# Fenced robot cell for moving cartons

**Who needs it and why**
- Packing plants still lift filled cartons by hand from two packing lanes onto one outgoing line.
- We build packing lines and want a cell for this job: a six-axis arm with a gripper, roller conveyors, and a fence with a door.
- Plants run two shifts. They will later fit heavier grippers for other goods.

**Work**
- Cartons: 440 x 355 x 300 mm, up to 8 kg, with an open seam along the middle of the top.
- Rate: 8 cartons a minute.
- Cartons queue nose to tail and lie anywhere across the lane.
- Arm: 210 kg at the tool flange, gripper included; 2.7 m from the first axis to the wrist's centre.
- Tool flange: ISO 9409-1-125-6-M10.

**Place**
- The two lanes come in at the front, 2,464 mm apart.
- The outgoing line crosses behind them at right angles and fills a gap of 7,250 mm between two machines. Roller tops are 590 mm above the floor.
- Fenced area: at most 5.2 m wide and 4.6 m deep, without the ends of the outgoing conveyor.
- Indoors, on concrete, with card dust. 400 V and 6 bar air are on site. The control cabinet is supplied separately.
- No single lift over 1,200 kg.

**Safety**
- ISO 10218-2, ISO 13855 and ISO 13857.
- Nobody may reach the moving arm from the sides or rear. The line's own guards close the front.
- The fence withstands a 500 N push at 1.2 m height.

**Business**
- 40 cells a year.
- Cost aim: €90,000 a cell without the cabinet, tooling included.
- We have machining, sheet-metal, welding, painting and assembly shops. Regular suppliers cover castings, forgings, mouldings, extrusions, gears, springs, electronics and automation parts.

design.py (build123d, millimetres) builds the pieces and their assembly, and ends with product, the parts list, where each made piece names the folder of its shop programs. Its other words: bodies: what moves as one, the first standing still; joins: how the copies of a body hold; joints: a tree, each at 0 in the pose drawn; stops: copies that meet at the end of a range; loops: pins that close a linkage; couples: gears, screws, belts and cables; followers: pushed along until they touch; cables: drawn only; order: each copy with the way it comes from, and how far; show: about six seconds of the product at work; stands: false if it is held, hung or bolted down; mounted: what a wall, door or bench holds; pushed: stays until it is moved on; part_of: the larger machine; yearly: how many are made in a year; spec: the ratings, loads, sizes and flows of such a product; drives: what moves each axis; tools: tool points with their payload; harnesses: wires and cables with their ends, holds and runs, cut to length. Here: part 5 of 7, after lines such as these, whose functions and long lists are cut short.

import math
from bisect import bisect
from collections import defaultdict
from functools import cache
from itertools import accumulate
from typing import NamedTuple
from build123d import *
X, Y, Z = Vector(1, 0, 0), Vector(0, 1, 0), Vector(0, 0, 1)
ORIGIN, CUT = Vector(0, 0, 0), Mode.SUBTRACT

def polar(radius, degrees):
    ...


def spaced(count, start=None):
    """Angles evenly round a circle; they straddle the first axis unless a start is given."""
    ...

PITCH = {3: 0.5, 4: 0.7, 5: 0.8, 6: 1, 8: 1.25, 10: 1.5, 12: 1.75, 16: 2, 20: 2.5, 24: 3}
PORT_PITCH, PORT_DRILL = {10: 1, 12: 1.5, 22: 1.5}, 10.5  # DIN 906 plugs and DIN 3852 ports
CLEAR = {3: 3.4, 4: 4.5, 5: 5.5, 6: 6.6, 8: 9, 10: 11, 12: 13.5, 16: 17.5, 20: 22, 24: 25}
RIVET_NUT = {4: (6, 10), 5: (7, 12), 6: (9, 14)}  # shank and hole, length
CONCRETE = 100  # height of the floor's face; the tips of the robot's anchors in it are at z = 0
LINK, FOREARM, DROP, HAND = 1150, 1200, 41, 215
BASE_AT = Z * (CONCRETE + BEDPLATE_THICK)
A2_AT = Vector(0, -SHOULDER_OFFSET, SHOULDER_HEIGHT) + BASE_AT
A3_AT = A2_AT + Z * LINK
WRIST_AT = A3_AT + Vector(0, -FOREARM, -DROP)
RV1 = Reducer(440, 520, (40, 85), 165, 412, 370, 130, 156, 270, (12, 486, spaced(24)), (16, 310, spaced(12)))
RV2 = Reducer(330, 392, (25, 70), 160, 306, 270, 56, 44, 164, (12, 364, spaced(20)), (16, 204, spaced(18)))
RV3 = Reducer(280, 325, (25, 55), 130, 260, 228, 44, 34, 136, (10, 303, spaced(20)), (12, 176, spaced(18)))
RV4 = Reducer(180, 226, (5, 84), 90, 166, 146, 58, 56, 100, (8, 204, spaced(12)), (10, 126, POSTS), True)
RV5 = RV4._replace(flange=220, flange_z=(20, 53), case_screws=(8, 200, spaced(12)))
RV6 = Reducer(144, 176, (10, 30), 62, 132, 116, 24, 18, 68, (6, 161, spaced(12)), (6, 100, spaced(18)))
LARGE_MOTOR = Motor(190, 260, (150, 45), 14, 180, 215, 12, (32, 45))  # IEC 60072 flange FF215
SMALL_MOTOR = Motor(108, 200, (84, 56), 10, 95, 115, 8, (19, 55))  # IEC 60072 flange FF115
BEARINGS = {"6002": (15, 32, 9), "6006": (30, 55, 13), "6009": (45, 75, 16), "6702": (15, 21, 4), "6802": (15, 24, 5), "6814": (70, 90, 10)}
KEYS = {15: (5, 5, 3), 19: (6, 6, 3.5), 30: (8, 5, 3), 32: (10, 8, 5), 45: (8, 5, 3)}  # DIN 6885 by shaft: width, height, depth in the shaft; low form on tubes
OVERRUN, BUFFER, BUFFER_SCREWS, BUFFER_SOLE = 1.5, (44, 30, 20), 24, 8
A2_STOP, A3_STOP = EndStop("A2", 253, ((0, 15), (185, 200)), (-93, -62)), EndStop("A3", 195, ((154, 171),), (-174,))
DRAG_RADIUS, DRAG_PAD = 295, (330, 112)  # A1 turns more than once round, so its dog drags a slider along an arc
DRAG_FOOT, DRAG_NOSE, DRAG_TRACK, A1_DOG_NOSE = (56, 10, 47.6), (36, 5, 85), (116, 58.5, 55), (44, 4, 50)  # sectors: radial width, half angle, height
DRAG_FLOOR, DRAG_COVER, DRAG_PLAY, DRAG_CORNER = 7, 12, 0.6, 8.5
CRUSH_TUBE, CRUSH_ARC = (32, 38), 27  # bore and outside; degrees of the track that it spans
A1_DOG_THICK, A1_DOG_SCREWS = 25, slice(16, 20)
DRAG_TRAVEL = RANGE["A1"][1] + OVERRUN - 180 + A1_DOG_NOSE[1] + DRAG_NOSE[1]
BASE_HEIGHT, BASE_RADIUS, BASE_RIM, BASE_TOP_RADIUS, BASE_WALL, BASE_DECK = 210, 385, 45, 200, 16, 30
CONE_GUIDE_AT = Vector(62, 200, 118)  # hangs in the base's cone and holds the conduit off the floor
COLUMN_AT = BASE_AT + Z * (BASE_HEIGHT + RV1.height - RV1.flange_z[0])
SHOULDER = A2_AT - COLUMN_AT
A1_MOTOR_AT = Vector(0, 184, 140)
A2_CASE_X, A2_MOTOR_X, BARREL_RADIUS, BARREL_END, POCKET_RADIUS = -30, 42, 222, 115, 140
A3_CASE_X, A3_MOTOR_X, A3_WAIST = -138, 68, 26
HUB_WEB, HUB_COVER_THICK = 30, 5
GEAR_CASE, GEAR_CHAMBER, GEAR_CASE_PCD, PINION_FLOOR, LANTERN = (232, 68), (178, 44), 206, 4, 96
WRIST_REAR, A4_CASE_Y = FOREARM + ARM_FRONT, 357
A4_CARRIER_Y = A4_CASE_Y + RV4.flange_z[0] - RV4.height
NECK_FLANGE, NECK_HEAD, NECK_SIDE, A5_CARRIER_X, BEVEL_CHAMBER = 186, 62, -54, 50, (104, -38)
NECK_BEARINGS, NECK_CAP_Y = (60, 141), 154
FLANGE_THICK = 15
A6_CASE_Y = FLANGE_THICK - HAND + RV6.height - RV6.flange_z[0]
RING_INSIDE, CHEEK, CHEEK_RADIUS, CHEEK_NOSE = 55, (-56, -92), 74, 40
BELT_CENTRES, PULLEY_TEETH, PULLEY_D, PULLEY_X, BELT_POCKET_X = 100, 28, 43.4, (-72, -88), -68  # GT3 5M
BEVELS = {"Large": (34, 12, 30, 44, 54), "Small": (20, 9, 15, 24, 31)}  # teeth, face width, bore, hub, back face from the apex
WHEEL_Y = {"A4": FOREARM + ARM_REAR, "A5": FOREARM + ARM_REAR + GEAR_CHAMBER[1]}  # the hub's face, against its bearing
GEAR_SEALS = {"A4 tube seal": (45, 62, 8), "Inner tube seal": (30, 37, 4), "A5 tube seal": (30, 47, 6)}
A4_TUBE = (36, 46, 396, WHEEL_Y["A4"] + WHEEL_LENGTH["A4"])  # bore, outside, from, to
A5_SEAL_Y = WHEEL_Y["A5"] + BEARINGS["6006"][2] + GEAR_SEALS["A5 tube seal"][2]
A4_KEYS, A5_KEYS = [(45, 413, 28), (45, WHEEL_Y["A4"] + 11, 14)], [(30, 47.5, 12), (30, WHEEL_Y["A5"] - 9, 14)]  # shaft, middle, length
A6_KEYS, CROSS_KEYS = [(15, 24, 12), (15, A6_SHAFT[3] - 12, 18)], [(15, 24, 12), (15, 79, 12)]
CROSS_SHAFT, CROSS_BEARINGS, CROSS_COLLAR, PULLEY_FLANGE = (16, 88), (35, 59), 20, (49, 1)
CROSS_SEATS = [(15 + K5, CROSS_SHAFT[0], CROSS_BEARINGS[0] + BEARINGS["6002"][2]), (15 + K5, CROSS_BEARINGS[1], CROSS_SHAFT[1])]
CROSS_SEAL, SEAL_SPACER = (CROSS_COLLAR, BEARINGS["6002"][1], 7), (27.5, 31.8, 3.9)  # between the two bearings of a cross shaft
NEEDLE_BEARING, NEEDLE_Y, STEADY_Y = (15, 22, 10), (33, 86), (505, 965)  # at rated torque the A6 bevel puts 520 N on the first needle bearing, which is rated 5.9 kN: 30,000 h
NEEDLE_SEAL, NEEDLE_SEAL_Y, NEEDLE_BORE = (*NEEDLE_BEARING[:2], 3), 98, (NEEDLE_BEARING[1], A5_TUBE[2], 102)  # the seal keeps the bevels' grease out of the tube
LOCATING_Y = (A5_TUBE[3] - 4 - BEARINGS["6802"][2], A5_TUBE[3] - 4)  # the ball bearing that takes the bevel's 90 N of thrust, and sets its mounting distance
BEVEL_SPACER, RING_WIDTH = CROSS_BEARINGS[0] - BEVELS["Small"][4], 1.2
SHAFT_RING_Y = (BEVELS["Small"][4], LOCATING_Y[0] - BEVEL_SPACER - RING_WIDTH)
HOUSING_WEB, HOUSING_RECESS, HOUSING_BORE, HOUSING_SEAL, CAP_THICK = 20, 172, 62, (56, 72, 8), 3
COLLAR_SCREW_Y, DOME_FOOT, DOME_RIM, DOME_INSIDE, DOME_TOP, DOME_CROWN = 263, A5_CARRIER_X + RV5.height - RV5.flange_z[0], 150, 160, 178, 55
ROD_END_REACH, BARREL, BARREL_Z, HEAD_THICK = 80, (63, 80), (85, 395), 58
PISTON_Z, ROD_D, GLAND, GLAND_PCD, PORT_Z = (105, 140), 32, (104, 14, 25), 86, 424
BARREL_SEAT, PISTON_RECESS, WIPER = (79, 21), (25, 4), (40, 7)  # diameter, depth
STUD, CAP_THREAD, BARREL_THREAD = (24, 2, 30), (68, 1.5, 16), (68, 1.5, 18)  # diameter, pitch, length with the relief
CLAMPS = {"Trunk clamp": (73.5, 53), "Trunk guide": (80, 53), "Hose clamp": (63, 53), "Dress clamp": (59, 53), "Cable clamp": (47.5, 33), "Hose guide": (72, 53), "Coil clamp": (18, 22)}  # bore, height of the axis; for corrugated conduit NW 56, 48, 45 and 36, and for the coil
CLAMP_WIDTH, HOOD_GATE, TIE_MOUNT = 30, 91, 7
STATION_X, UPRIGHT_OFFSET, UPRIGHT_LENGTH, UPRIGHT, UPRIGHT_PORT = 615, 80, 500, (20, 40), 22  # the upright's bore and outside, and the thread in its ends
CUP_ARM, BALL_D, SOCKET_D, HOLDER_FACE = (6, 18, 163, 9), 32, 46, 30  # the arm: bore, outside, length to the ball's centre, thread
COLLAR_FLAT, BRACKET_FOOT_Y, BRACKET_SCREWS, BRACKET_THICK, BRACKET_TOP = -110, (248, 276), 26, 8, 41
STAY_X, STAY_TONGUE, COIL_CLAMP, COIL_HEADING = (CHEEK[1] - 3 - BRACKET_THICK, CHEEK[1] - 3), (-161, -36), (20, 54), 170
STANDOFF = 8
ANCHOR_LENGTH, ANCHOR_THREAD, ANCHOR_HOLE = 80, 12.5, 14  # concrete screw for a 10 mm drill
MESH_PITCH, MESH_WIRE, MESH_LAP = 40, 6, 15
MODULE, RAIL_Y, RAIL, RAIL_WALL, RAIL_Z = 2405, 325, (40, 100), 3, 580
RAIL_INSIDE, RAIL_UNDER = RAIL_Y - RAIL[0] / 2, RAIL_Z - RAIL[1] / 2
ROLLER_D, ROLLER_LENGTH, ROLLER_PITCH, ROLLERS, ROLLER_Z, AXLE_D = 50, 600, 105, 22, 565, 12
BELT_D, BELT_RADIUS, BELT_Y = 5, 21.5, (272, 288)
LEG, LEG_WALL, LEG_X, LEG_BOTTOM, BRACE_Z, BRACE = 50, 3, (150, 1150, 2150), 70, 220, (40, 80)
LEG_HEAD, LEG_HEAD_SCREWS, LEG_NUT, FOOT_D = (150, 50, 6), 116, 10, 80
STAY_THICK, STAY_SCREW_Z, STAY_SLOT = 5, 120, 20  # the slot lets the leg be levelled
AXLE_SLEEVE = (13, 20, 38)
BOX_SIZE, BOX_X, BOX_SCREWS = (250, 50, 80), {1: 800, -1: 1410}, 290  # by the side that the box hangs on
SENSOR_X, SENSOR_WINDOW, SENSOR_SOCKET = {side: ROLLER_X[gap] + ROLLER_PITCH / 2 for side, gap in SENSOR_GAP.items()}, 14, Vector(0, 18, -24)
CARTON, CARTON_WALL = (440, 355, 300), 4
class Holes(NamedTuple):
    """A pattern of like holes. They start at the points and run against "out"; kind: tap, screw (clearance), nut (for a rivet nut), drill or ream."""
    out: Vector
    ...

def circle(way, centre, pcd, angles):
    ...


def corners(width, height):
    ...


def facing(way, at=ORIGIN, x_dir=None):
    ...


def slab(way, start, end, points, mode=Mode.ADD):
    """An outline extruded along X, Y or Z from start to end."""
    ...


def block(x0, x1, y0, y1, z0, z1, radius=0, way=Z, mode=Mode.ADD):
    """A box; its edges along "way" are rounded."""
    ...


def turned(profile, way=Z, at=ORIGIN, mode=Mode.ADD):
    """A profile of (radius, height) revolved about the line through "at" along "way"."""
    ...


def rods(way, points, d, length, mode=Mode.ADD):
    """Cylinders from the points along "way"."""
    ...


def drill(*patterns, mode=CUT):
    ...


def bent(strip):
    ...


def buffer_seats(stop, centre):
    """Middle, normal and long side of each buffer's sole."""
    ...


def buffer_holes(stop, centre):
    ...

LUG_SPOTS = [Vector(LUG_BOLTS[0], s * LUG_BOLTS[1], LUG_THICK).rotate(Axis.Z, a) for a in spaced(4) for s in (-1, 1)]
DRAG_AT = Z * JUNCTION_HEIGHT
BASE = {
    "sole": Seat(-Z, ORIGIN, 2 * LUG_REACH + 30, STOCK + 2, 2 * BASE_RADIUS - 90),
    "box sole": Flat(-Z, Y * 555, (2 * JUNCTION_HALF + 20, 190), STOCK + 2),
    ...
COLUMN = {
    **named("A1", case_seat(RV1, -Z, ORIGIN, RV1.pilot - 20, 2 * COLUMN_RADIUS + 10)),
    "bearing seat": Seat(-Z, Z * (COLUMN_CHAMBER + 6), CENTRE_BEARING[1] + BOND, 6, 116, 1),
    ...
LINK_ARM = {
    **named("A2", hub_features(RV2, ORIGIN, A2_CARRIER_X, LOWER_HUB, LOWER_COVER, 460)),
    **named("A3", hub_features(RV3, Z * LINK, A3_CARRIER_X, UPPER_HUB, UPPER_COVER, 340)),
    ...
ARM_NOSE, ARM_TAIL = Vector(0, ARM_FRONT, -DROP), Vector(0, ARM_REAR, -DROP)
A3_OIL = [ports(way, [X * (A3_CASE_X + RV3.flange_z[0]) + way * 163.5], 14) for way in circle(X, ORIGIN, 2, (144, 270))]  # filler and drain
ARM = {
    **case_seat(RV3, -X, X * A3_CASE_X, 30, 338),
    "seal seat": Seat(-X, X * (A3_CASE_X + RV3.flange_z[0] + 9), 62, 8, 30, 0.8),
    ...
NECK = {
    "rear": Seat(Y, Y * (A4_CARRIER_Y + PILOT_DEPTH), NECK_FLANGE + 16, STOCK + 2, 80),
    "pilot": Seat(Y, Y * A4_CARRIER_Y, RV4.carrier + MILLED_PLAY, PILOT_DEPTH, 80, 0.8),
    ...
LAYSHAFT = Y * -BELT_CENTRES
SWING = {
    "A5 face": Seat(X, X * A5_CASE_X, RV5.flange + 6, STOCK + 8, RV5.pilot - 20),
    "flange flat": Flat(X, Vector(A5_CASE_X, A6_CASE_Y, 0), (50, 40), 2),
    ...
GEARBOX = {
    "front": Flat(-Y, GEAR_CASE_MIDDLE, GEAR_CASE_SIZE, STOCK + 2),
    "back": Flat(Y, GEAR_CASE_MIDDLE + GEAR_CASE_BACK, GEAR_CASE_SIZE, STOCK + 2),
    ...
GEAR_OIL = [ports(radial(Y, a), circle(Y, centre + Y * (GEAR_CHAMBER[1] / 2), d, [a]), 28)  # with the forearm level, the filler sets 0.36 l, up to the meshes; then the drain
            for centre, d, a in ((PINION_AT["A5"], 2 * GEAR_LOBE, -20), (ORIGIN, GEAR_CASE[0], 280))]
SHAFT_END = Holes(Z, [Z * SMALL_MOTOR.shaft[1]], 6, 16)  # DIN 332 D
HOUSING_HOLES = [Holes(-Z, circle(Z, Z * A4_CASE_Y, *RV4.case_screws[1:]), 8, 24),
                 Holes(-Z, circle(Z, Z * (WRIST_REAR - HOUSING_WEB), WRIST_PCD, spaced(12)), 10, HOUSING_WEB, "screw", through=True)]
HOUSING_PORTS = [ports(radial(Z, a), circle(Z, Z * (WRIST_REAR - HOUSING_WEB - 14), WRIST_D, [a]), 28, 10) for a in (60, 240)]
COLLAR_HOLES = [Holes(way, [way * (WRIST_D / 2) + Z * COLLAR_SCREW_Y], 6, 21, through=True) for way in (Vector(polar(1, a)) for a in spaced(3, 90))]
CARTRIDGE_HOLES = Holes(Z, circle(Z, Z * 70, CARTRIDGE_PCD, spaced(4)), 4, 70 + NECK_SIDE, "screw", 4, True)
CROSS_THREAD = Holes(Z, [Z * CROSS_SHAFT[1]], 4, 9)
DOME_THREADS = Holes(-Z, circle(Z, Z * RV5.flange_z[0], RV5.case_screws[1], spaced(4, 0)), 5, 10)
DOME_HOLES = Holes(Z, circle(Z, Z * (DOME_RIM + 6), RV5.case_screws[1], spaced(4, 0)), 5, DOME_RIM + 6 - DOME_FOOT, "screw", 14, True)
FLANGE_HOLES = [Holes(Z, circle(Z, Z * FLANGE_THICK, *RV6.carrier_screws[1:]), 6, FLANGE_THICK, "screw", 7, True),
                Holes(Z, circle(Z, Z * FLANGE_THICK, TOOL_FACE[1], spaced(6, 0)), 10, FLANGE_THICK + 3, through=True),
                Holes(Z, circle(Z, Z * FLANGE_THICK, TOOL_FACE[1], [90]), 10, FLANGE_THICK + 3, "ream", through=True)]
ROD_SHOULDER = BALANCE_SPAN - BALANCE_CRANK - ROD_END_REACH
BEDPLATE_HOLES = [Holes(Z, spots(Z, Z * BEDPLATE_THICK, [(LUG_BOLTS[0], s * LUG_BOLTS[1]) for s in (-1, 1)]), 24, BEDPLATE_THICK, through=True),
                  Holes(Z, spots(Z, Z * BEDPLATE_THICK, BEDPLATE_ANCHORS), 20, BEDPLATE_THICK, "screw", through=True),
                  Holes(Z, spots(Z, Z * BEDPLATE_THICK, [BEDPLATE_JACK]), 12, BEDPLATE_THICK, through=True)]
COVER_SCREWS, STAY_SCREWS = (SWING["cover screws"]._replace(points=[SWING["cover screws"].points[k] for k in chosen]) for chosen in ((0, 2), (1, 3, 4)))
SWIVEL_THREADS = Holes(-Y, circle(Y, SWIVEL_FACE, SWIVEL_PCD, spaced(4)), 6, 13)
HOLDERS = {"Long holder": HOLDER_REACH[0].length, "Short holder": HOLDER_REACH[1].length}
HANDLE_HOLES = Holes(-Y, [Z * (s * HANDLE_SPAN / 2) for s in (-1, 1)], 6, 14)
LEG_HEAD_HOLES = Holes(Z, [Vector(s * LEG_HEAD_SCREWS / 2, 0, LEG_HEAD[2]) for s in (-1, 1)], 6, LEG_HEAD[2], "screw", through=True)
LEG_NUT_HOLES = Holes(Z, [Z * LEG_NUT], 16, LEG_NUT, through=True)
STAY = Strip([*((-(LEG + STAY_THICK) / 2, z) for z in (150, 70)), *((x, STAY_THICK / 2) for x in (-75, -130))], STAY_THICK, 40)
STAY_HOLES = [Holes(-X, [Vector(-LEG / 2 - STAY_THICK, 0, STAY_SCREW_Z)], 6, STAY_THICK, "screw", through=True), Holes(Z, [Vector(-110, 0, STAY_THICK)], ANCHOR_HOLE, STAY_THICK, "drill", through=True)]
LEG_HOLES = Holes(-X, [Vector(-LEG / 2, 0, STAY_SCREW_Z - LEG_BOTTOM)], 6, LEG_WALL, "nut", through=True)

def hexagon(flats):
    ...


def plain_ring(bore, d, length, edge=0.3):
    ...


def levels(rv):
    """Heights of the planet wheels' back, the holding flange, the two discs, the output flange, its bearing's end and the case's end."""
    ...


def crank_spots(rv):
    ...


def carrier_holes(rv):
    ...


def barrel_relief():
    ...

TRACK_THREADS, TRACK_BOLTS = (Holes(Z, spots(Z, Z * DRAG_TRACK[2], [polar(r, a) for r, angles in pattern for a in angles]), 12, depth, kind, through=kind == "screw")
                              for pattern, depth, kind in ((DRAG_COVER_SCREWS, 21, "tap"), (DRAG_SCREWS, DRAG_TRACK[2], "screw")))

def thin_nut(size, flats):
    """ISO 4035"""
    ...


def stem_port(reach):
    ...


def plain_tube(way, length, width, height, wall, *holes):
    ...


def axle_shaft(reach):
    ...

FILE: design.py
@cache
def make_roller_motor():
    with BuildPart() as motor:
        axle_shaft(RAIL[0] + 10)
        rods(Y, [Y * -138], 44, 276)
    return motor.part


@cache
def make_axle_nut():
    return thin_nut(AXLE_D, 18)


@cache
def make_axle_sleeve():
    """Leads the nut's force to the rail's inner wall"""
    return plain_ring(*AXLE_SLEEVE, 0)


@cache
def make_round_belt():
    with BuildPart() as belt:
        with BuildSketch(Plane.XZ, mode=Mode.PRIVATE) as loop:
            SlotCenterToCenter(ROLLER_PITCH, 2 * BELT_RADIUS)
        with BuildSketch(Plane.YZ.shift_origin((0, 0, BELT_RADIUS))):
            Circle(BELT_D / 2)
        sweep(path=loop.sketch.wire())
    return belt.part


@cache
def make_leg():
    return plain_tube(Z, RAIL_UNDER - LEG_HEAD[2] - LEG_BOTTOM, LEG, LEG, LEG_WALL, LEG_HOLES)


@cache
def make_leg_brace():
    return plain_tube(Y, 2 * RAIL_Y - LEG, *BRACE, LEG_WALL)


@cache
def make_leg_head():
    with BuildPart() as head:
        slab(Z, 0, LEG_HEAD[2], [(*p, 6) for p in corners(*LEG_HEAD[:2])])
        drill(LEG_HEAD_HOLES)
    return head.part


@cache
def make_leg_sole():
    with BuildPart() as sole:
        slab(Z, 0, LEG_NUT, [(*p, 3) for p in corners(LEG, LEG)])
        drill(LEG_NUT_HOLES)
    return sole.part


@cache
def make_levelling_foot():
    with BuildPart() as foot:
        turned([(0, 0), (FOOT_D / 2, 0), (FOOT_D / 2, 8), (14, 22), (8, 22), (8, 110), (0, 110)])
        slab(Z, 22, 34, hexagon(22))
        slab(Z, LEG_BOTTOM - LEG_NUT - 13, LEG_BOTTOM - LEG_NUT, hexagon(24))  # its lock nut
    return foot.part


@cache
def make_floor_stay():
    with BuildPart() as stay:
        bent(STAY)
        with BuildSketch(facing(-X, STAY_HOLES[0].points[0], Z)):
            SlotCenterToCenter(STAY_SLOT, STAY_HOLES[0].d)
        extrude(amount=-STAY_THICK, mode=CUT)
        drill(STAY_HOLES[1])
    return stay.part


@cache
def make_zone_controller():
    length, width, height = BOX_SIZE
    with BuildPart() as box:
        block(-length / 2, length / 2, -width / 2, width / 2, -height, 0, 5, X)
        block(-BOX_SCREWS / 2 - 10, BOX_SCREWS / 2 + 10, -15, 15, -6, 0, 4)
        rods(-Z, [X * (s * BOX_SCREWS / 2) for s in (-1, 1)], CLEAR[6], 6, CUT)
        for s in (-1, 1):
            rods(X * s, [Vector(s * length / 2, 0, z) for z in (-35, -62)], 12, 10)
    return box.part


@cache
def make_carton_sensor():
    """On the rail's outer face. It looks across the lane through rail and guide, 22 mm over the rollers"""
    with BuildPart() as sensor:
        block(-21, 21, 0, 6, -10, 10, 3, Y)
        block(-10, 10, 0, 28, -16, 14, 2)
        rods(-Y, [ORIGIN], SENSOR_WINDOW - 2, 1)
        rods(Z, [SENSOR_SOCKET], 8, 10)
        rods(Y, [X * -16, X * 16], CLEAR[4], 6, CUT)
    return sensor.part


@cache
def make_carton():
    length, width, height = CARTON
    with BuildPart() as carton:
        slab(Z, 0, height, corners(length, width))
        slab(Z, CARTON_WALL, height - CARTON_WALL, corners(length - 2 * CARTON_WALL, width - 2 * CARTON_WALL), CUT)
        slab(Z, height - CARTON_WALL, height, corners(length, 5), CUT)  # the gap between the flaps
    return carton.part


# ---------------------------------------------------------------- Parts list, places and order of assembly

PIECES, PLACES, BODIES = {}, defaultdict(list), defaultdict(list, ground=[])
JOINS, JOINTS, COUPLES, DRIVES, STOPS, LOOPS, HARNESSES, ORDER, MOUNTED, IN_FLOOR = ([] for _ in range(10))
IRON, CAST_ALLOY, ALLOY, STEEL = "ductile iron", "aluminium A356", "aluminium 6061-T6", "mild steel S235"
SHAFT_STEEL, GEAR_STEEL = "alloy steel 42CrMo4", "case-hardening steel 16MnCr5"
ORANGE, BLACK, SILVER, ZINC = "#e87400 paint", "#101012 paint", "#c3c7e4 paint", "zinc steel"


def folder(name):
    return name.lower().replace(" ", "_").replace("-", "_")


def made(material, finish, *names):
    PIECES.update({n: {"folder": folder(n), "material": material, "finish": finish} for n in names})


def bought(name, sold_as, finish, material, grams, threads=(), **more):
    PIECES[name] = {"bought": sold_as, "finish": finish, "material": material, "grams": grams, **({"threads": list(threads)} if threads else {}), **more}


def tapped(*patterns):
    return [{"male": False, "d": h.size, "pitch": h.lead, "from": p, "to": p - h.out * h.depth} for h in patterns for p in h.points]


def stud(size, start, end, pitch=None):
    return [{"male": True, "d": size, "pitch": pitch or PITCH[size], "from": start, "to": end}]


def at(point, way=Z, x_dir=None):
    """The place of a piece whose own z axis lies along "way"."""
    return Location(facing(way, Vector(point), x_dir))


def seen(frame, point):
    return (frame * Pos(point)).position


def aimed(frame, way):
    return Vector([round(c, 9) for c in seen(frame, way) - frame.position])


def put(piece, body, *places):
    first = len(PLACES[piece]) + 1
    PLACES[piece] += places
    names = [f"{piece}-{first + k}" for k in range(len(places))]
    BODIES[body] += names
    return names


class Bench:
    """A list of assembly steps, for pieces that are placed in one frame and belong to one body."""

    def __init__(self, body, frame=Location(), steps=None):
        self.body, self.frame, self.steps = body, frame, [] if steps is None else steps

    def on(self, body=None, place=Location()):
        return Bench(body or self.body, self.frame * place, self.steps)

    def put(self, piece, *places):
        return put(piece, self.body, *[self.frame * p for p in places or [Location()]])

    def step(self, copies, way, travel):
        self.steps.append({"put": copies, "from": aimed(self.frame, way), "travel": travel})
        return copies

    def lead(self, copies, *moves):
        self.steps.append({"put": copies, "path": [aimed(self.frame, m) for m in moves]})
        return copies

    def fit(self, piece, way, travel, *places):
        return self.step(self.put(piece, *places), way, travel)

    def mount(self, name, group, way, travel):
        self.steps.append({"group": name, "steps": group.steps})
        self.step(["@" + name], way, travel)

    def screw(self, holes, grip, length, *places, travel=0, aside=None):
        """Cap screws into tapped holes or rivet nuts, through "grip" of other pieces; they may come to their holes from aside."""
        name = f"Screw M{holes.size}x{length}"
        PIECES[name] = {"bought": f"ISO4762 M{holes.size}x{length}"}
        places = places or [Location()]
        way, travel = aimed(places[0], holes.out), travel or length + 5
        copies = self.put(name, *[p * at(q + holes.out * grip, holes.out) for p in places for q in holes.points])
        return self.lead(copies, way * travel, aside) if aside else self.step(copies, way, travel)


def join(kind, copies, others):
    """Joins each copy to its partner, or all of them to a single other."""
    JOINS.extend([a, b, kind] for a, b in zip(copies, others * len(copies) if len(others) == 1 else others))


def hinge(name, on, point, axis, moves=None, **more):
    JOINTS.append({"name": name, "type": "hinge", "on": on, "moves": moves or name, "at": point, "axis": axis, **more})


made(IRON, ORANGE, "Base frame", "Rotating column", "Link arm", "Wrist neck")
made(CAST_ALLOY, ORANGE, "Arm", "Swing frame", "Gear case", "Wrist housing", "Wrist collar", "Wrist dome")  # solution treated and aged to T6
made(GEAR_STEEL, "steel", "A4 wheel", "A5 wheel", "Motor pinion")
made(SHAFT_STEEL, "blackened steel", "A4 tube", "Cross shaft", "Balancer pin", "Tool flange")
made(SHAFT_STEEL, "steel", "A5 tube")
made("hardened shaft steel", "steel", "A6 shaft")
made("hardened shaft steel", "chrome", "Piston rod")
made("structural steel S355", ORANGE, "Cylinder cap", "Cylinder barrel", "Cylinder head")
made("phosphor bronze", "bronze", "Piston")
made("phosphor bronze", ORANGE, "Gland")
made(STEEL, "blackened steel", "Pinion spacer", "Bearing spacer", "Bevel spacer", "Seal spacer", "Bearing cap", "Bearing keeper", "Pulley flange", "Pinion sleeve", "Pinion washer")
made(ALLOY, ORANGE, "Motor lantern", "Cheek cover")
made("steel C45", "blackened steel", "Cartridge", "Stop slider")
made("structural steel S355", ORANGE, "Stop dog", "Stop track", "Stop cover")
for size, motor, rating, shares in (("Large", LARGE_MOTOR, "400 V 5.5 kW, 32 N m, 14 A, 4500 rpm", 27000), ("Small", SMALL_MOTOR, "400 V 2.5 kW, 8.6 N m, 6 A, 6000 rpm", 7000)):
    for part, finish_, material, share in (("housing", ORANGE, "aluminium", 0.2), ("stator", "copper", "copper", 0.38), ("rotor", "steel", "steel", 0.3),
                                           ("bearing", "steel", "steel", 0.01), ("brake", "blackened steel", "steel", 0.08), ("resolver", "brass", "steel", 0.02)):
        bought(f"{size} motor {part}", f"AC servo motor {rating}, with shaft seal, 24 V holding brake and resolver", finish_, material, round(shares * share),
               tapped(SHAFT_END) if (size, part) == ("Small", "rotor") else ())
REDUCERS = {"A1": ("hollow cycloidal reducer 4900 N m, 200:1", 135), "A2": ("cycloidal reducer 7000 N m, 235:1", 98), "A3": ("cycloidal reducer 4900 N m, 220:1", 57),
            "A4": ("hollow cycloidal reducer 1200 N m, 81:1", 21), "A5": ("cycloidal reducer 1200 N m, 81:1", 16), "A6": ("cycloidal reducer 600 N m, 121:1", 8)}  # kilograms
for (axis, (sold_as, kilograms)), rv in zip(REDUCERS.items(), (RV1, RV2, RV3, RV4, RV5, RV6)):
    for part, share in (("case", 0.45 if rv is RV4 else 0.3), ("carrier", 0.25 if rv is RV4 else 0.4), ("disc", 0.07), ("crank", 0.012 if rv.bolted_through else 0.02), ("bearing", 0.035), ("seal", 0.003)):
        bought(f"{axis} reducer {part}", sold_as, {"case": ORANGE, "seal": "black rubber", "carrier": "blackened steel"}.get(part, "steel"), "rubber FKM" if part == "seal" else "steel",
               round(1000 * kilograms * share), tapped(carrier_holes(rv)) if part == "carrier" and not rv.bolted_through else tapped(DOME_THREADS) if (part, axis) == ("case", "A5") else ())
    bought(f"{axis} input", sold_as, "steel", "steel", {"A2": 270, "A6": 100}.get(axis, 900))
bought("A1 centre gear", REDUCERS["A1"][0], "steel", "steel", 11000)
bought("A1 centre bearing", REDUCERS["A1"][0], "steel", "steel", 520)
bought("A5 input bearing", REDUCERS["A5"][0], "steel", "steel", 30)
bought("A3 input seal", REDUCERS["A3"][0], "black rubber", "rubber FKM", 25)
bought("A1 tube seal", "radial shaft seal 120 x 150 x 12", "black rubber", "rubber FKM", 90)
bought("A4 input seal", "radial shaft seal 56 x 72 x 8", "black rubber", "rubber FKM", 20)
for name, (bore, d, width) in {**GEAR_SEALS, "Cross shaft seal": CROSS_SEAL}.items():
    bought(name, f"radial shaft seal {bore} x {d} x {width}", "black rubber", "rubber FKM", round(0.001 * (d * d - bore * bore) * width))
bought("Needle bearing", "drawn cup needle bearing TA 1510, 15 x 22 x 10", "steel", "steel", 11)
bought("Needle seal", "lip seal for needle bearings 15 x 22 x 3 NBR", "black rubber", "rubber NBR", 1)
bought("Bore ring", "snap ring SB 24", "blackened steel", "spring steel", 1, flexible=True)
bought("Shaft ring", "snap ring SW 15", "blackened steel", "spring steel", 0.7, flexible=True)
bought("Diamond pin", "hardened diamond locating pin 8 x 20, shank s6, head g6", "steel", "steel", 6)
bought("Large bevel", "hardened mitre bevel gear, module 2, 34 teeth", "steel", "steel", 240)
bought("Small bevel", "hardened mitre bevel gear, module 2, 20 teeth", "steel", "steel", 70)
bought("Belt pulley", "toothed pulley GT3 28-5M-15 with one flange", "steel", "steel", 150)
bought("Toothed belt", "toothed belt GT3 340-5M-15, graded for fixed centres", "black rubber", "rubber CR", 20)
bought("Shaft coupling", "plug-in jaw coupling size 19, 40 x 66, keyed clamp hubs 15 / 19", "aluminium", "aluminium", 190)
bought("Oil plug", "taper screw plug DIN 906 M12 x 1.5", ZINC, "steel", 9, stud(12, ORIGIN, Z * -12, PORT_PITCH[12]))
bought("Grease plug", "taper screw plug DIN 906 M10 x 1", ZINC, "steel", 4, stud(10, ORIGIN, Z * -8, PORT_PITCH[10]))
bought("Filling valve", "test and filling coupling with check valve, 630 bar, M12 x 1.5 with face seal", ZINC, "steel", 55, stud(12, ORIGIN, Z * -10, PORT_PITCH[12]))
bought("Burst plug", "burst disc plug 250 bar, M12 x 1.5 with face seal", ZINC, "steel", 30, stud(12, ORIGIN, Z * -10, PORT_PITCH[12]))
bought("Piston seal", "polyurethane piston U-seal 63 x 53 x 7.3, 400 bar", "blue plastic", "TPU", 7)
bought("Rod seal", "polyurethane rod U-seal 32 x 40 x 5.7, 400 bar", "blue plastic", "TPU", 3)
bought("Rod wiper", "press-in rod wiper 32 x 40 x 7/10", "black rubber", "rubber NBR", 4)
bought("Backup ring", "back-up ring 58 x 63 x 1.4, 90 Shore", "black rubber", "rubber NBR", 1)
bought("Pin washer", "large washer ISO 7093 M16", ZINC, "steel", 41)
bought("Rod end", "hydraulic rod end 35, M24 x 2, with sealed spherical bearing", ORANGE, "steel", 1400, [{"male": False, "d": 24, "pitch": 2, "from": Z * ROD_END_REACH, "to": Z * (ROD_END_REACH - 34)}])
bought("Accumulator", "diaphragm accumulator 0.75 l, 250 bar, nitrogen at 55 bar, M20 x 1.5", ORANGE, "steel", 2700, stud(20, ORIGIN, Z * -14, 1.5))
bought("Pressure gauge", "pressure gauge 250 bar, M12 x 1.5 with face seal", "steel", "stainless steel 304", 90, stud(12, ORIGIN, Z * -12, PORT_PITCH[12]))
PIECES.update({"Set screw": {"bought": "ISO4026 M6x16"}, "Button screw": {"bought": "ISO7380 M4x8"}, "Dowel 8x20": {"bought": "ISO2338 8x20"}, "Dowel 10x20": {"bought": "ISO2338 10x20"},
               "Pinion screw": {"bought": "ISO7380 M6x16"}, "Gland seal": {"bought": "ORING 58x3", "material": "rubber NBR"}, "Stud seal": {"bought": "ORING 20.3x2.62", "material": "rubber NBR"}})
PIECES["Piston"]["threads"] = [{"male": False, "d": 24, "pitch": 2, "from": Z * (PISTON_Z[1] - PISTON_RECESS[1]), "to": Z * PISTON_Z[0]}]
PIECES["Piston rod"]["threads"] = stud(24, Z * (PISTON_Z[1] - 4), Z * (PISTON_Z[1] - 30), 2) + stud(24, Z * (ROD_SHOULDER + 4), Z * (ROD_SHOULDER + 30), 2)
PIECES["Cylinder cap"]["threads"] = (stud(STUD[0], Z * (ROD_END_REACH - 2 * STUD[1]), Z * (ROD_END_REACH - STUD[2]), STUD[1])
                                     + stud(CAP_THREAD[0], Z * (BARREL_Z[0] + 2 * CAP_THREAD[1]), Z * (BARREL_Z[0] + CAP_THREAD[2]), CAP_THREAD[1]))
PIECES["Cylinder barrel"]["threads"] = [{"male": False, "d": BARREL_THREAD[0], "pitch": BARREL_THREAD[1], "from": Z * BARREL_Z[0], "to": Z * barrel_relief()[1]}]

made(STEEL, ORANGE, "Bedplate", "Junction lid", "Connector panel", "Shoulder cover", "Elbow cover", "Hose outrigger", "Hose dropper", "Hose bracket", "Swivel stay", "Hood stay")
made(STEEL, "blackened steel", "Cable tube", "Crush tube")
made(ALLOY, ORANGE, "Hose tray")
made("ABS", "#e87400 plastic", "Hose hood")
made(ALLOY, "aluminium", "Gripper plate", "Boom tube", "Boom clamp", "Clamp riser", "Cup upright", "End bar")
made(ALLOY, "black anodised aluminium", "Upright clamp")
PIECES["Jam nut"] = {"bought": "ISO4035 M8"}
PIECES["Base bolt"] = {"bought": "ISO4017 M24x65", "finish": ORANGE}
bought("Resin anchor", "resin anchor M20 with nut", ORANGE, "steel", 430, hosted=True)
bought("Buffer", "polyurethane stop buffer 44 x 30 x 20, 95 Shore A, on a steel sole", "#e87400 plastic", "TPU", 55)
bought("Bulkhead grommet", "split grommet for conduit NW 56 in a 90 mm hole", "black rubber", "rubber NBR", 95)
bought("Earth washer", "serrated washer DIN 6798 A 6.4", ZINC, "steel", 0.4)
bought("Power socket", "modular heavy-duty panel socket 24 B: 12 contacts 40 A 830 V, 12 of 16 A 500 V, 12 of 10 A 250 V, leading earth contact", "grey paint", "aluminium", 450)
bought("Data socket", "M23 panel socket, 6 pins", "nickel", "brass", 60, stud(20, ORIGIN, Z * -12, 1.5))
bought("Signal socket", "M12 panel socket, 8 pins", "nickel", "brass", 35, stud(20, ORIGIN, Z * -12, 1.5))
bought("Air bulkhead", "push-in bulkhead fitting 10 mm", "nickel", "brass", 45, stud(20, ORIGIN, Z * -12, 1.5))
for name, sold_as, grams in (("Hose clamp", "hinged conduit clamp NW 48 with swivel insert", 150), ("Dress clamp", "hinged conduit clamp NW 45 with swivel insert", 140), ("Cable clamp", "hinged conduit clamp NW 36", 100),
                             ("Trunk clamp", "hinged conduit clamp NW 56 with swivel insert", 170), ("Trunk guide", "hinged sliding guide for conduit NW 56", 160),
                             ("Hose guide", "hinged sliding guide for conduit NW 45 with outlet sleeve", 420)):
    bought(name, sold_as + ", M8 stud", "#e87400 plastic", "PA6", grams, stud(8, ORIGIN, Z * -9))
bought("Coil clamp", "hinged hose clamp 18, M8 stud", "#e87400 plastic", "PA6", 35, stud(8, ORIGIN, Z * (1 - BRACKET_THICK)))
bought("Hose reel", "dress pack spring reel 40 to 60 N, 1.5 m of rope with a sling for conduit NW 45", "black plastic", "PA6", 480)
SWIVEL = "hollow robot swivel, bore 161: rotary union for air at 10 bar, and slip ring with 8 circuits of 2 A on M12 sockets"
bought("Swivel stator", SWIVEL, ORANGE, "aluminium", 950)
bought("Swivel rotor", SWIVEL, "aluminium", "aluminium", 1200, tapped(SWIVEL_THREADS))
bought("Tie mount", "self-adhesive cable tie mount 25 x 25", "black plastic", "PA6", 2)
bought("Boom cap", "ribbed tube plug 60", "#8d90ad plastic", "LDPE", 12)
bought("Upright plug", "taper screw plug DIN 906 M22 x 1.5", ZINC, "steel", 30, stud(UPRIGHT_PORT, ORIGIN, Z * -14, PORT_PITCH[UPRIGHT_PORT]))
TOOLING_ARM, CUP_SET = "hollow tooling arm 18 x 163, M12 x 1.5, with locking ball joint and long or short holder", "bellows suction cup 32 with flow valve, on a stem M12 x 1.5"
bought("Cup arm", TOOLING_ARM, "aluminium", "aluminium", 135, stud(12, ORIGIN, Z * -CUP_ARM[3], PORT_PITCH[12]))
for name, reach in HOLDERS.items():
    bought(name, TOOLING_ARM, "#1c1c20 paint", "aluminium", round(85 + 0.7 * reach), tapped(stem_port(reach)))
bought("Cup stem", CUP_SET, "steel", "stainless steel 304", 35, stud(12, ORIGIN, Z * -12, PORT_PITCH[12]))
bought("Cup valve", CUP_SET, "black plastic", "PBT-GF30", 20)
bought("Suction cup", CUP_SET, "black rubber", "rubber NBR", 5)
for name, sold_as, grams in (("Station filter", "vacuum filter with two push-in ports 8 mm, M22 x 1.5", 110), ("Hose elbow", "push-in elbow 8 mm, M22 x 1.5", 25)):
    bought(name, sold_as, "black plastic", "PBT-GF30", grams, stud(UPRIGHT_PORT, ORIGIN, Z * -10, PORT_PITCH[UPRIGHT_PORT]))
bought("Vacuum unit", "two-channel vacuum ejector 6 bar, each channel with non-return valve, 24 V 2 W suction and blow-off valves and vacuum switch", "#8d90ad paint", "aluminium", 1300)

made("FR4", "green plastic", "Resolver board")
STANDOFF_THREAD = Holes(Z, [Z * STANDOFF], 3, 6)
bought("Standoff", "hexagon standoff M3 x 8, male-female", "nickel", "brass", 1.7, stud(3, ORIGIN, Z * -6) + tapped(STANDOFF_THREAD))

made(STEEL, BLACK, "Post", "Gate post", "Post foot", "Post gusset", "Stile", "Hatch stile", "Panel rail", "Middle rail", "Narrow rail", "Narrow middle rail",
     "Gate stile", "Gate rail", "Gate head", "Left rail", "Right rail", "Leg", "Leg brace", "Leg head", "Leg sole", "Carton stop")
made(STEEL, ZINC, "Floor stay", "Axle sleeve")
made(ALLOY, "aluminium", "Side guide", "Tie bar")
made(STEEL, BLACK, "Shadow plate")
for name, kilograms in (("Mesh", 19), ("Hatch mesh", 10), ("Narrow mesh", 7), ("Gate mesh", 29)):
    bought(name, f"welded steel wire mesh {MESH_PITCH} x {MESH_PITCH} x {MESH_WIRE}, cut as {name.lower()}", BLACK, STEEL, 1000 * kilograms)
for size, (_, length) in RIVET_NUT.items():
    bought(f"Rivet nut M{size}", f"blind rivet nut M{size} with flush head", ZINC, "steel", size - 3, tapped(Holes(Z, [Z * -size], size, length - size)))
bought("Post cap", "ribbed tube plug 50 x 50", "black plastic", "LDPE", 15)
bought("Stile cap", "ribbed tube plug 30 x 30", "black plastic", "LDPE", 5)
bought("Rail cap", "ribbed tube plug 100 x 40", "#8d90ad plastic", "LDPE", 25)
bought("Floor anchor", f"concrete screw anchor 10 x {ANCHOR_LENGTH}", ZINC, "steel", 65, hosted=True)
bought("Gate track", "sliding door track set 2750, two trolleys", BLACK, "steel", 10800)
bought("Gate trolley", "sliding door track set 2750, two trolleys", ZINC, "steel", 600)
bought("Track buffer", "sliding door track set 2750, two trolleys", "black rubber", "rubber NR", 20)
bought("Gate handle", "bow handle 120, M6 brass inserts", "black plastic", "PA6-GF30", 70, tapped(HANDLE_HOLES))
GUARD_LOCK = "two-channel guard locking switch 24 V 6 W, spring-locked, 2500 N, with escape release, reset, emergency stop with two break contacts of its own, M12 socket of 12 pins"
bought("Gate switch", GUARD_LOCK, "dark grey plastic", "PBT-GF30", 400)
bought("Stop button", GUARD_LOCK, "red plastic", "PBT-GF30", 10)
bought("Switch actuator", "coded locking tongue on a plate 70 x 24", "steel", "stainless steel 304", 110)
bought("Gate bumper", "rubber receiver for a 30 mm sliding door, steel bushes", "black rubber", "rubber NR", 170)
bought("Gate shoe", "sliding door guide shoe for 30 mm", "black plastic", "PA6", 130)
LIGHT_CURTAIN = "type 4 safety light curtain, PL e, 14 mm resolution, field 1350, 20 ms, 24 V, M12 socket, with brackets"
bought("Light curtain sender", f"sender 2 W of a {LIGHT_CURTAIN}", BLACK, "aluminium", 1500)
bought("Light curtain receiver", f"receiver 4 W of a {LIGHT_CURTAIN}; two OSSDs, fixed and floating blanking, partial muting by carton recognition", BLACK, "aluminium", 1500)
bought("Roller", "conveyor roller 50 x 600 with two grooves, ball bearings, spring-loaded axle", SILVER, "steel", 1200)
bought("Roller axle", "conveyor roller 50 x 600 with two grooves, ball bearings, spring-loaded axle", ZINC, "steel", 560)
bought("Motor roller", "motor roller 50 x 600, 24 V 50 W brushless, gearbox 30:1", SILVER, "steel", 1350)

bought("Roller motor", "motor roller 50 x 600, 24 V 50 W brushless, gearbox 30:1", ZINC, "steel", 1700, stud(12, Y * (RAIL_INSIDE + RAIL[0] + 10), Y * (RAIL_INSIDE + RAIL[0] - 8)))
bought("Round belt", "endless round belt 5 mm, polyurethane", "black rubber", "TPU", 8)
bought("Levelling foot", "levelling foot 80, M16 x 75, with lock nut", SILVER, "steel", 450, stud(16, Z * 110, Z * (LEG_BOTTOM - LEG_NUT)))
bought("Zone controller", "motor roller controller 24 V 5 A with fieldbus", "#a6a8dc paint", "aluminium", 700)
bought("Carton sensor", "laser distance sensor 24 V 0.7 W, 30 to 700 mm within 2 mm, IO-Link, M8 socket", "dark grey plastic", "ABS", 30)
bought("Carton", "corrugated carton 440 x 355 x 300", "#0a6ee6 paint", "card", 600, prop=True)
PIECES["Axle nut"] = {"bought": "ISO4035 M12"}


# ---- Robot
# Its screws are class 12.9. They and all plugs, studs and rod ends go in with thread locker, which also seals the holes that open into a gear room.
# Flanges and covers are bedded on liquid gasket. A1 to A3 and the spur gears behind the elbow run in oil, the wrist in fluid grease; each room has a filler and a drain.
# Mastering: a two-pin gauge drops into each joint's pair of "zero" holes in the pose as drawn; the resolver board keeps the motors' turns from then on.
# "glue" on a round seat is retaining compound of medium strength, which a puller breaks; gears have a key as well.


def motor(bench, size, place, rotor_body, rotor_place=None):
    """The copies of one motor, housing first and rotor last."""
    m = {"Large": LARGE_MOTOR, "Small": SMALL_MOTOR}[size]
    rear, name = m.cap[1] - m.length, f"{size} motor"
    return [*bench.put(f"{name} housing", place), *bench.put(f"{name} stator", place), *bench.put(f"{name} bearing", place * Pos(0, 0, -12), place * Pos(0, 0, rear + 2)),
            *bench.put(f"{name} brake", place * Pos(0, 0, rear - 24)), *bench.put(f"{name} resolver", place * Pos(0, 0, rear - 38)),
            *bench.on(rotor_body).put(f"{name} rotor", rotor_place or place)]


def reducer(bench, axis, rv, place, carrier_body, input_body, input_place=None):
    """The copies of one reducer: case and carrier first, input last."""
    _, _, discs, middle, output, end, top = levels(rv)
    carrier, name, throw = bench.on(carrier_body), f"{axis} reducer", 0.005 * rv.bore
    return [*bench.put(f"{name} case", place), *carrier.put(f"{name} carrier", place),
            *bench.put(f"{name} bearing", place * Pos(0, 0, discs - end + output), place * Pos(0, 0, output)), *bench.put(f"{name} seal", place * Pos(0, 0, top - 1) * Rot(180, 0, 0)),
            *carrier.put(f"{name} disc", place * Pos(throw, 0, discs), place * Pos(-throw, 0, output - middle + discs)), *carrier.put(f"{name} crank", *[place * Pos(p) for p in crank_spots(rv)]),
            *bench.on(input_body).put(f"{axis} input", input_place or place)]


def bearing(bench, kind, place, way, travel, shaft, housing_body, fixed="press"):
    """Fixed on its shaft; gives the outer ring, which is a push fit in its H7 seat unless it is bonded."""
    bore, d, width = BEARINGS[kind]
    for ring, share in (("inner", 0.0012), ("outer", 0.003)):
        bought(f"Bearing {kind} {ring} ring", f"sealed deep groove ball bearing {kind}-2RS, {bore} x {d} x {width}", "steel", "steel", round(share * (d * d - bore * bore) * width))
    inner, outer = bench.put(f"Bearing {kind} inner ring", place), bench.on(housing_body).put(f"Bearing {kind} outer ring", place)
    bench.step(inner + outer, way, travel)
    join(fixed, inner, shaft)
    return outer


def key(bench, shaft, seat):
    """A key in a shaft that lies along the bench's z axis."""
    d, middle, length = seat
    name = f"Key {KEYS[d][0]}x{length}"
    bought(name, f"parallel key DIN 6885 A {KEYS[d][0]} x 5 x {length}", "steel", "steel C45", round(0.036 * KEYS[d][0] * length))
    join("press", bench.fit(name, X, 8, Pos(d / 2 - KEYS[d][2], 0, middle)), shaft)


def gearing(follows, drive, ratio, between, **more):
    COUPLES.append({"follows": follows, "drive": drive, "ratio": ratio, "between": between, **more})


CLAMPED = {}


def clamp(bench, name, kind, point, out, along, travel=15, sheet=0):
    """Screws a conduit clamp in, with a jam nut behind sheet of that thickness, and notes where it holds the hose."""
    copy = bench.fit(kind, out, travel, at(point, out, along))[0]
    if sheet:
        bench.fit("Jam nut", -out, 15, at(point - out * sheet, -out))
    CLAMPED[name] = {"by": copy, "at": seen(bench.frame, point + out * CLAMPS[kind][1]), "along": aimed(bench.frame, along.normalized())}


def tie(bench, on, point, out, along, bundle, *aside):
    """Sticks a tie mount on that copy, and gives the hold for a bundle of that diameter."""
    mount = bench.lead(bench.put("Tie mount", at(point, out, along)), out * 10, *aside)
    join("glue", mount, [on])
    return {"tie": mount[0], "at": seen(bench.frame, Vector(point) + out * (TIE_MOUNT + bundle / 2)), "along": aimed(bench.frame, along)}


def plug(bench, *patterns, travel=20):
    for holes in patterns:
        bench.fit({12: "Oil plug", 10: "Grease plug"}[holes.size], holes.out, travel, *[at(p, holes.out) for p in holes.points])


def buffers(bench, stop, centre):
    for (point, out, along), holes in zip(buffer_seats(stop, centre), buffer_holes(stop, centre).values()):
        bench.fit("Buffer", out, 30, at(point, out, along))
        bench.screw(holes, BUFFER_SOLE, 16, travel=30)


def carrier_screws(bench, holes, length):
    """Screws through a casting's web into a reducer's carrier."""
    bench.screw(holes._replace(points=[p - holes.out * holes.depth for p in holes.points]), holes.depth, length)


MOTORS = {}  # by axis: its copies and its place
floor = Bench("ground", steps=ORDER)
base, column, link, arm, wrist = (floor.on(body, Pos(point)) for body, point in (("ground", BASE_AT), ("column", COLUMN_AT), ("link", A2_AT), ("arm", A3_AT), ("neck", WRIST_AT)))

# Axis 1
carousel, pedestal = Bench("column", column.frame), Bench("ground", base.frame)
frame = carousel.fit("Rotating column", Z, 100)
join("press", carousel.fit("A1 tube seal", -Z, 100, at(COLUMN["seal seat"].at, -Z)), frame)
place = at(Z * RV1.flange_z[0], -Z)
rv1 = reducer(carousel, "A1", RV1, place, "ground", "A1 rotor", Pos(0, A1_MOTOR_AT.Y, 0) * place)
centre_gear = carousel.on("A1 centre gear").put("A1 centre gear", place)
centre_bearing = carousel.put("A1 centre bearing", at(COLUMN["bearing seat"].at, -Z))
carousel.step(rv1 + centre_gear + centre_bearing, -Z, 150)
join("glue", centre_bearing, frame)
ring = COLUMN["A1 case screws"]
carousel.screw(ring._replace(points=ring.points[:A1_DOG_SCREWS.start] + ring.points[A1_DOG_SCREWS.stop:]), 45, 65)
stop_dog = carousel.fit("Stop dog", -Z, 100, Pos(0, 0, -45))
carousel.screw(ring._replace(points=ring.points[A1_DOG_SCREWS]), 45 + A1_DOG_THICK, 90)
join("glue", pedestal.fit("Base frame", Z, 100), pedestal.fit("Cable tube", Z, 40, Pos(BASE["tube seat"].at)))  # retaining compound, oil-tight
plug(pedestal, BASE["drain"])
clamp(pedestal, "cone", "Trunk guide", CONE_GUIDE_AT, -Z, -Vector(CONE_GUIDE_AT.X, CONE_GUIDE_AT.Y), 140)
drag = pedestal.on(place=Pos(DRAG_AT))
track = drag.fit("Stop track", Z, 60)
chord = Pos(0, polar(DRAG_RADIUS, CRUSH_ARC / 2)[0], DRAG_FLOOR + CRUSH_TUBE[1] / 2)
crush_tubes = drag.fit("Crush tube", Z, 60, *[Rot(0, 0, s * (DRAG_TRAVEL + DRAG_FOOT[1] + CRUSH_ARC / 2)) * chord for s in (-1, 1)])
join("glue", crush_tubes, track)
stop_slider = drag.on("drag stop").fit("Stop slider", Z, 60, Pos(0, 0, DRAG_FLOOR + 0.1))  # greased
drag.fit("Stop cover", Z, 80, Pos(0, 0, DRAG_TRACK[2]))
drag.screw(TRACK_THREADS, DRAG_COVER, 30)
pedestal.screw(BASE["stop screws"], DRAG_TRACK[2] + DRAG_COVER, 90)
carousel.mount("pedestal", pedestal, -Z, 240)
carousel.on("ground", Pos(BASE_AT - COLUMN_AT)).screw(BASE["carrier screws"]._replace(out=-Z), BASE_DECK, 55)
quarters = [Pos(0, 0, CONCRETE) * Rot(0, 0, a) for a in spaced(4)]
MOUNTED += floor.fit("Bedplate", Z, 50, *quarters)
IN_FLOOR += floor.fit("Resin anchor", Z, 140, *[q * Pos(p) for q in quarters for p in BEDPLATE_HOLES[1].points])
floor.mount("carousel", carousel, Z, 100)
for k, angle in enumerate(spaced(4)):
    base.lead(base.put("Base bolt", *[Pos(p) for p in LUG_SPOTS[2 * k:2 * k + 2]]), Z * 68, Vector(polar(300, angle)))
place = at(A1_MOTOR_AT, -Z, Y)
MOTORS["A1"] = column.step(motor(column, "Large", place, "A1 rotor", at(A1_MOTOR_AT, -Z)), Z, 300), column.frame * place
plug(column, COLUMN["A1 oil"])

# Axis 2
rv2 = column.step(reducer(column, "A2", RV2, at(SHOULDER + X * (A2_CASE_X + RV2.flange_z[0]), -X), "link", "A2 rotor"), -X, 300)
column.screw(COLUMN["A2 case screws"], 45, 65)
plug(column, COLUMN["A2 oil"], travel=360)
place = at(SHOULDER + X * A2_MOTOR_X, -X)
MOTORS["A2"] = column.step(motor(column, "Large", place, "A2 rotor"), X, 360), column.frame * place
for axis in ("A1", "A2"):
    column.screw(COLUMN[f"{axis} motor screws"], LARGE_MOTOR.flange, 30)
buffers(column, A2_STOP, SHOULDER)
link_arm = link.fit("Link arm", -X, 200)
carrier_screws(link, LINK_ARM["A2 screws"], 55)
link.fit("Shoulder cover", -X, 30)
link.screw(LINK_ARM["A2 cover screws"], HUB_COVER_THICK, 16)
buffers(link, A3_STOP, Z * LINK)

# Axis 3
elbow = Bench("arm", arm.frame)
housing = elbow.fit("Arm", Z, 100)
rv3 = reducer(elbow, "A3", RV3, at(X * (A3_CASE_X + RV3.flange_z[0]), -X), "link", "A3 rotor")
seal = elbow.put("A3 input seal", at(ARM["seal seat"].at, -X))
elbow.step(rv3 + seal, -X, 200)
join("press", seal, housing)
elbow.screw(ARM["case screws"], 30, 50)
plug(elbow, *A3_OIL)
floor.mount("elbow", elbow, X, 100)
carrier_screws(link, LINK_ARM["A3 screws"], 50)
link.fit("Elbow cover", -X, 30)
link.screw(LINK_ARM["A3 cover screws"], HUB_COVER_THICK, 16)
place = at(X * A3_MOTOR_X, -X)
MOTORS["A3"] = arm.step(motor(arm, "Large", place, "A3 rotor"), X, 120), arm.frame * place
arm.screw(ARM["motor screws"], LARGE_MOTOR.flange, 30)

# Axis 4, with the shafts of axes 5 and 6 through it
along_arm, rearward = wrist.frame * at(ORIGIN, Y), at(ORIGIN, Y)
inner, middle, neck = Bench("A6 shaft", along_arm), Bench("A5 tube", along_arm), Bench("neck", wrist.frame)
shaft6 = inner.fit("A6 shaft", Z, 50)
for y, way in zip(STEADY_Y, (-Z, Z)):
    bearing(inner, "6702", Pos(0, 0, y), way, 530, shaft6, "A5 tube", "glue")  # they part the shaft into spans that whirl only at twice its top speed
join("snap", inner.fit("Shaft ring", Z, 50, Pos(0, 0, SHAFT_RING_Y[1])), shaft6)
tube5 = middle.fit("A5 tube", Z, 50)
join("press", middle.fit("Needle seal", -Z, 80, at(Z * (NEEDLE_SEAL_Y + NEEDLE_SEAL[2]), -Z)), tube5)
for y in NEEDLE_Y[::-1]:
    join("press", middle.fit("Needle bearing", -Z, 80, Pos(0, 0, y)), tube5)
middle.mount("inner shaft", inner, Z, 1430)  # a plastic dummy fills the keyseat while it passes the seal
tip = middle.on("A6 shaft")
tip.fit("Bevel spacer", Z, 50, Pos(0, 0, LOCATING_Y[0] - BEVEL_SPACER))  # picked by length to set the backlash
bearing(tip, "6802", Pos(0, 0, LOCATING_Y[0]), Z, 50, shaft6, "A5 tube", "glue")
join("snap", middle.fit("Bore ring", Z, 40), tube5)
join("snap", tip.fit("Shaft ring", -Z, 30, Pos(0, 0, SHAFT_RING_Y[0])), shaft6)
bearing(middle, "6006", Pos(0, 0, NECK_BEARINGS[1]), -Z, 150, tube5, "neck")
middle.fit("Bearing spacer", -Z, 130, Pos(0, 0, NECK_BEARINGS[0] + BEARINGS["6006"][2]))
bearing(middle, "6006", Pos(0, 0, NECK_BEARINGS[0]), -Z, 60, tube5, "neck")
middle.fit("Pinion spacer", -Z, 50, Pos(0, 0, BEVELS["Large"][4]))
key(middle, tube5, A5_KEYS[0])
key(middle.on("A6 shaft"), shaft6, A6_KEYS[0])
neck.fit("Wrist neck", Z, 100)
plug(neck, NECK["filler"], NECK["drain"])
neck.mount("wrist shafts", middle, Y, 280)
pinion5 = neck.lead(neck.on("A5 tube").put("Large bevel", rearward), Y * -42, X * 100)
pinion6 = neck.lead(neck.on("A6 shaft").put("Small bevel", rearward), Y * -18, X * 100)
join("glue", pinion5 + pinion6, tube5 + shaft6)
neck.fit("Bearing cap", Y, 1330, at(Y * NECK_CAP_Y, Y))
neck.screw(NECK["cap screws"], CAP_THICK, 10)
rv4 = neck.step(reducer(neck.on("arm"), "A4", RV4, at(Y * (A4_CARRIER_Y + RV4.height), -Y), "neck", "A4 tube"), Y, 1200)
THROUGH_CARRIER = RV4.height - levels(RV4)[1] - carrier_holes(RV4).sink
neck.screw(NECK["A4 screws"], THROUGH_CARRIER, 80)
nose = wrist.on("arm", rearward)
wrist_housing = nose.fit("Wrist housing", -Z, 50)
arm.screw(ARM["wrist screws"], HOUSING_WEB, 40)
plug(nose, *HOUSING_PORTS)
join("press", nose.fit("A4 input seal", -Z, 80, at(Z * (WRIST_REAR - HOUSING_WEB + HOUSING_SEAL[2]), -Z)), wrist_housing)
floor.mount("neck", neck, -Y, 1130)
nose.screw(HOUSING_HOLES[0], 70, 90)
wrist.fit("Wrist collar", -Y, 380, rearward)
for holes in COLLAR_HOLES:
    wrist.on(place=rearward).fit("Set screw", holes.out, 25, at(holes.out * (NECK_FLANGE / 2 + 16) + Z * COLLAR_SCREW_Y, holes.out))

# Axis 5
swing = wrist.on("swing")
swing_frame = swing.fit("Swing frame", -Y, 220)
plug(swing, SWING["filler"], SWING["drain"])
half_pitch = {size: Rot(0, 0, 180 / gear[0]) for size, gear in BEVELS.items()}
drive5 = Bench("swing", wrist.frame)
place = at(X * (A5_CARRIER_X + RV5.height), -X)
rv5 = reducer(drive5, "A5", RV5, place, "neck", "A5 input", place * half_pitch["Large"].inverse())
rv5[-1:-1] = drive5.put("A5 input bearing", at(X * DOME_INSIDE, X))
drive5.step(rv5, X, 100)
gear5 = drive5.on("A5 input").fit("Large bevel", -X, 30, at(ORIGIN, X) * half_pitch["Large"])
join("glue", gear5, rv5[-1:])
floor.mount("A5 drive", drive5, X, 100)
swing.screw(SWING["A5 screws"], 24, 40)
wrist.screw(NECK["A5 screws"], THROUGH_CARRIER, 80)
swing.fit("Wrist dome", X, 60, at(ORIGIN, X))
swing.screw(DOME_THREADS, DOME_HOLES.depth - DOME_HOLES.sink, 30, place)


def cross_shaft(body, place, housing_body):
    """A short shaft with its two bearings, a spacer and the bevel's key. The seal between the bearings keeps the grease from the belt."""
    bench = Bench(body, wrist.frame * place)
    shaft = bench.fit("Cross shaft", Z, 50)
    back = (CROSS_SEATS[0][2] + CROSS_SEATS[1][1] + CROSS_SEAL[2]) / 2
    seal = bench.on(housing_body).fit("Cross shaft seal", -Z, 50, at(Z * back, -Z))
    for z, way in ((back - CROSS_SEAL[2], -Z), (back, Z)):
        bench.on(housing_body).fit("Seal spacer", way, 45, at(Z * z, way))
    rings = [r for z, way in zip(CROSS_BEARINGS, (-Z, Z)) for r in bearing(bench, "6002", Pos(0, 0, z), way, 35, shaft, housing_body)]
    bench.fit("Bevel spacer", -Z, 25, Pos(0, 0, BEVELS["Small"][4]))
    key(bench, shaft, CROSS_KEYS[0])
    return bench, shaft, rings, seal


# Axis 6
cross, cross_copy, rings, seal = cross_shaft("cross shaft", at(ORIGIN, -X) * half_pitch["Small"], "neck")
gear6 = cross.fit("Small bevel", -Z, 25)
cartridge = Bench("neck", wrist.frame, cross.steps).fit("Cartridge", -X, 60, at(ORIGIN, -X))
join("glue", gear6 + rings, cross_copy + cartridge * 2)
join("press", seal, cartridge)
floor.mount("cartridge", cross, -X, 100)
wrist.screw(NECK["cartridge screws"], CARTRIDGE_HOLES.depth - CARTRIDGE_HOLES.sink, 20)
join("glue", bearing(wrist, "6814", at(SWING["support seat"].at, -X), -X, 50, cartridge, "swing", "glue"), swing_frame)
lay, lay_copy, _, seal = cross_shaft("layshaft", at(LAYSHAFT, -X), "swing")
lay_gear = Bench("layshaft", wrist.frame, ORDER).lead(lay.put("Small bevel"), X * 10, Y * -90)
floor.mount("layshaft", lay, -X, 90)
join("glue", lay_gear, lay_copy)
join("press", seal, swing_frame)
swing.fit("Bearing keeper", -X, 40)
swing.screw(SWING["keeper screws"], 2, 8)
pulleys, shaft_ends = [], [Bench(bench.body, bench.frame, ORDER) for bench in (cross, lay)]
for bench, shaft in zip(shaft_ends, (cross_copy, lay_copy)):
    key(bench, shaft, CROSS_KEYS[1])
    pulleys += bench.fit("Belt pulley", Z, 35)
belt = swing.fit("Toothed belt", -X, 35, Pos(sum(PULLEY_X) / 2, -BELT_CENTRES / 2, 0))
for bench in shaft_ends:
    bench.fit("Pulley flange", Z, 20, Pos(CROSS_THREAD.points[0]))
    bench.fit("Button screw", Z, 20, Pos(CROSS_THREAD.points[0] + Z * PULLEY_FLANGE[1]))
swing.fit("Cheek cover", -X, 20)
swing.screw(COVER_SCREWS, 3, 12)
swing.fit("Swivel stay", -X, 20)
swing.screw(STAY_SCREWS, CHEEK[1] - STAY_X[0], 20)
drive6 = Bench("swing", wrist.frame)
place = at(Y * (A6_CASE_Y + RV6.flange_z[0]), -Y)
rv6 = drive6.step(reducer(drive6, "A6", RV6, place, "flange", "A6 input", place * half_pitch["Small"]), -Y, 100)
last_gear = drive6.on("A6 input").fit("Small bevel", Y, 25, at(LAYSHAFT, -Y) * half_pitch["Small"])
join("glue", last_gear, rv6[-1:])
floor.mount("A6 drive", drive6, -Y, 60)
swing.screw(SWING["A6 case screws"], 20, 35)
flange = wrist.on("flange", at(Y * (FLANGE_THICK - HAND), -Y))
tool_flange = flange.fit("Tool flange", Z, 30)
flange.screw(FLANGE_HOLES[0]._replace(points=circle(Z, ORIGIN, *RV6.carrier_screws[1:])), FLANGE_THICK - FLANGE_HOLES[0].sink, 20)
join("press", flange.fit("Dowel 10x20", Z, 20, Pos(FLANGE_HOLES[2].points[0] - Z * 8)), tool_flange)

# Spur stages and motors of the wrist, behind the elbow
outer, middle, inner = (Bench(body, along_arm, ORDER) for body in ("A4 tube", "A5 tube", "A6 shaft"))
keyed_tube = Bench("A4 tube", along_arm)
tube4 = keyed_tube.fit("A4 tube", Z, 50)
key(keyed_tube, tube4, A4_KEYS[0])
floor.mount("outer tube", keyed_tube, Y, 1090)  # its keyed end plugs into the reducer's input
join("press", arm.fit("A4 tube seal", Y, 130, at(ARM["tube seal seat"].at, Y)), housing)
join("glue", bearing(outer, "6009", Pos(0, 0, WHEEL_Y["A4"] - BEARINGS["6009"][2]), Z, 110, tube4, "arm"), housing)

join("press", outer.fit("Inner tube seal", Z, 90, Pos(0, 0, A4_TUBE[3] - GEAR_SEALS["Inner tube seal"][2])), tube4)
key(outer, tube4, A4_KEYS[1])
wheels = {"A4": outer.fit("A4 wheel", Z, 100, Pos(0, 0, WHEEL_Y["A4"]))}
key(middle, tube5, A5_KEYS[1])
wheels["A5"] = middle.fit("A5 wheel", Z, 80, at(Z * WHEEL_Y["A5"], -Z))
join("glue", wheels["A4"] + wheels["A5"], tube4 + tube5)
bearing(middle, "6006", Pos(0, 0, WHEEL_Y["A5"]), Z, 60, tube5, "arm")
tail = arm.on(place=Pos(ARM_TAIL))
for piece, point in zip(("Dowel 8x20", "Diamond pin"), ARM["gear case dowels"].points):
    join("press", arm.fit(piece, Y, 20, at(point - Y * 10, Y)), housing)
gear_case = tail.fit("Gear case", Y, 140)
arm.screw(ARM["gear case screws"], GEAR_CASE[1] - GEARBOX["screws"].sink, 70)
plug(tail, *GEAR_OIL)
join("press", inner.on("arm").fit("A5 tube seal", Z, 50, at(Z * A5_SEAL_Y, -Z)), gear_case)
key(inner, shaft6, A6_KEYS[1])
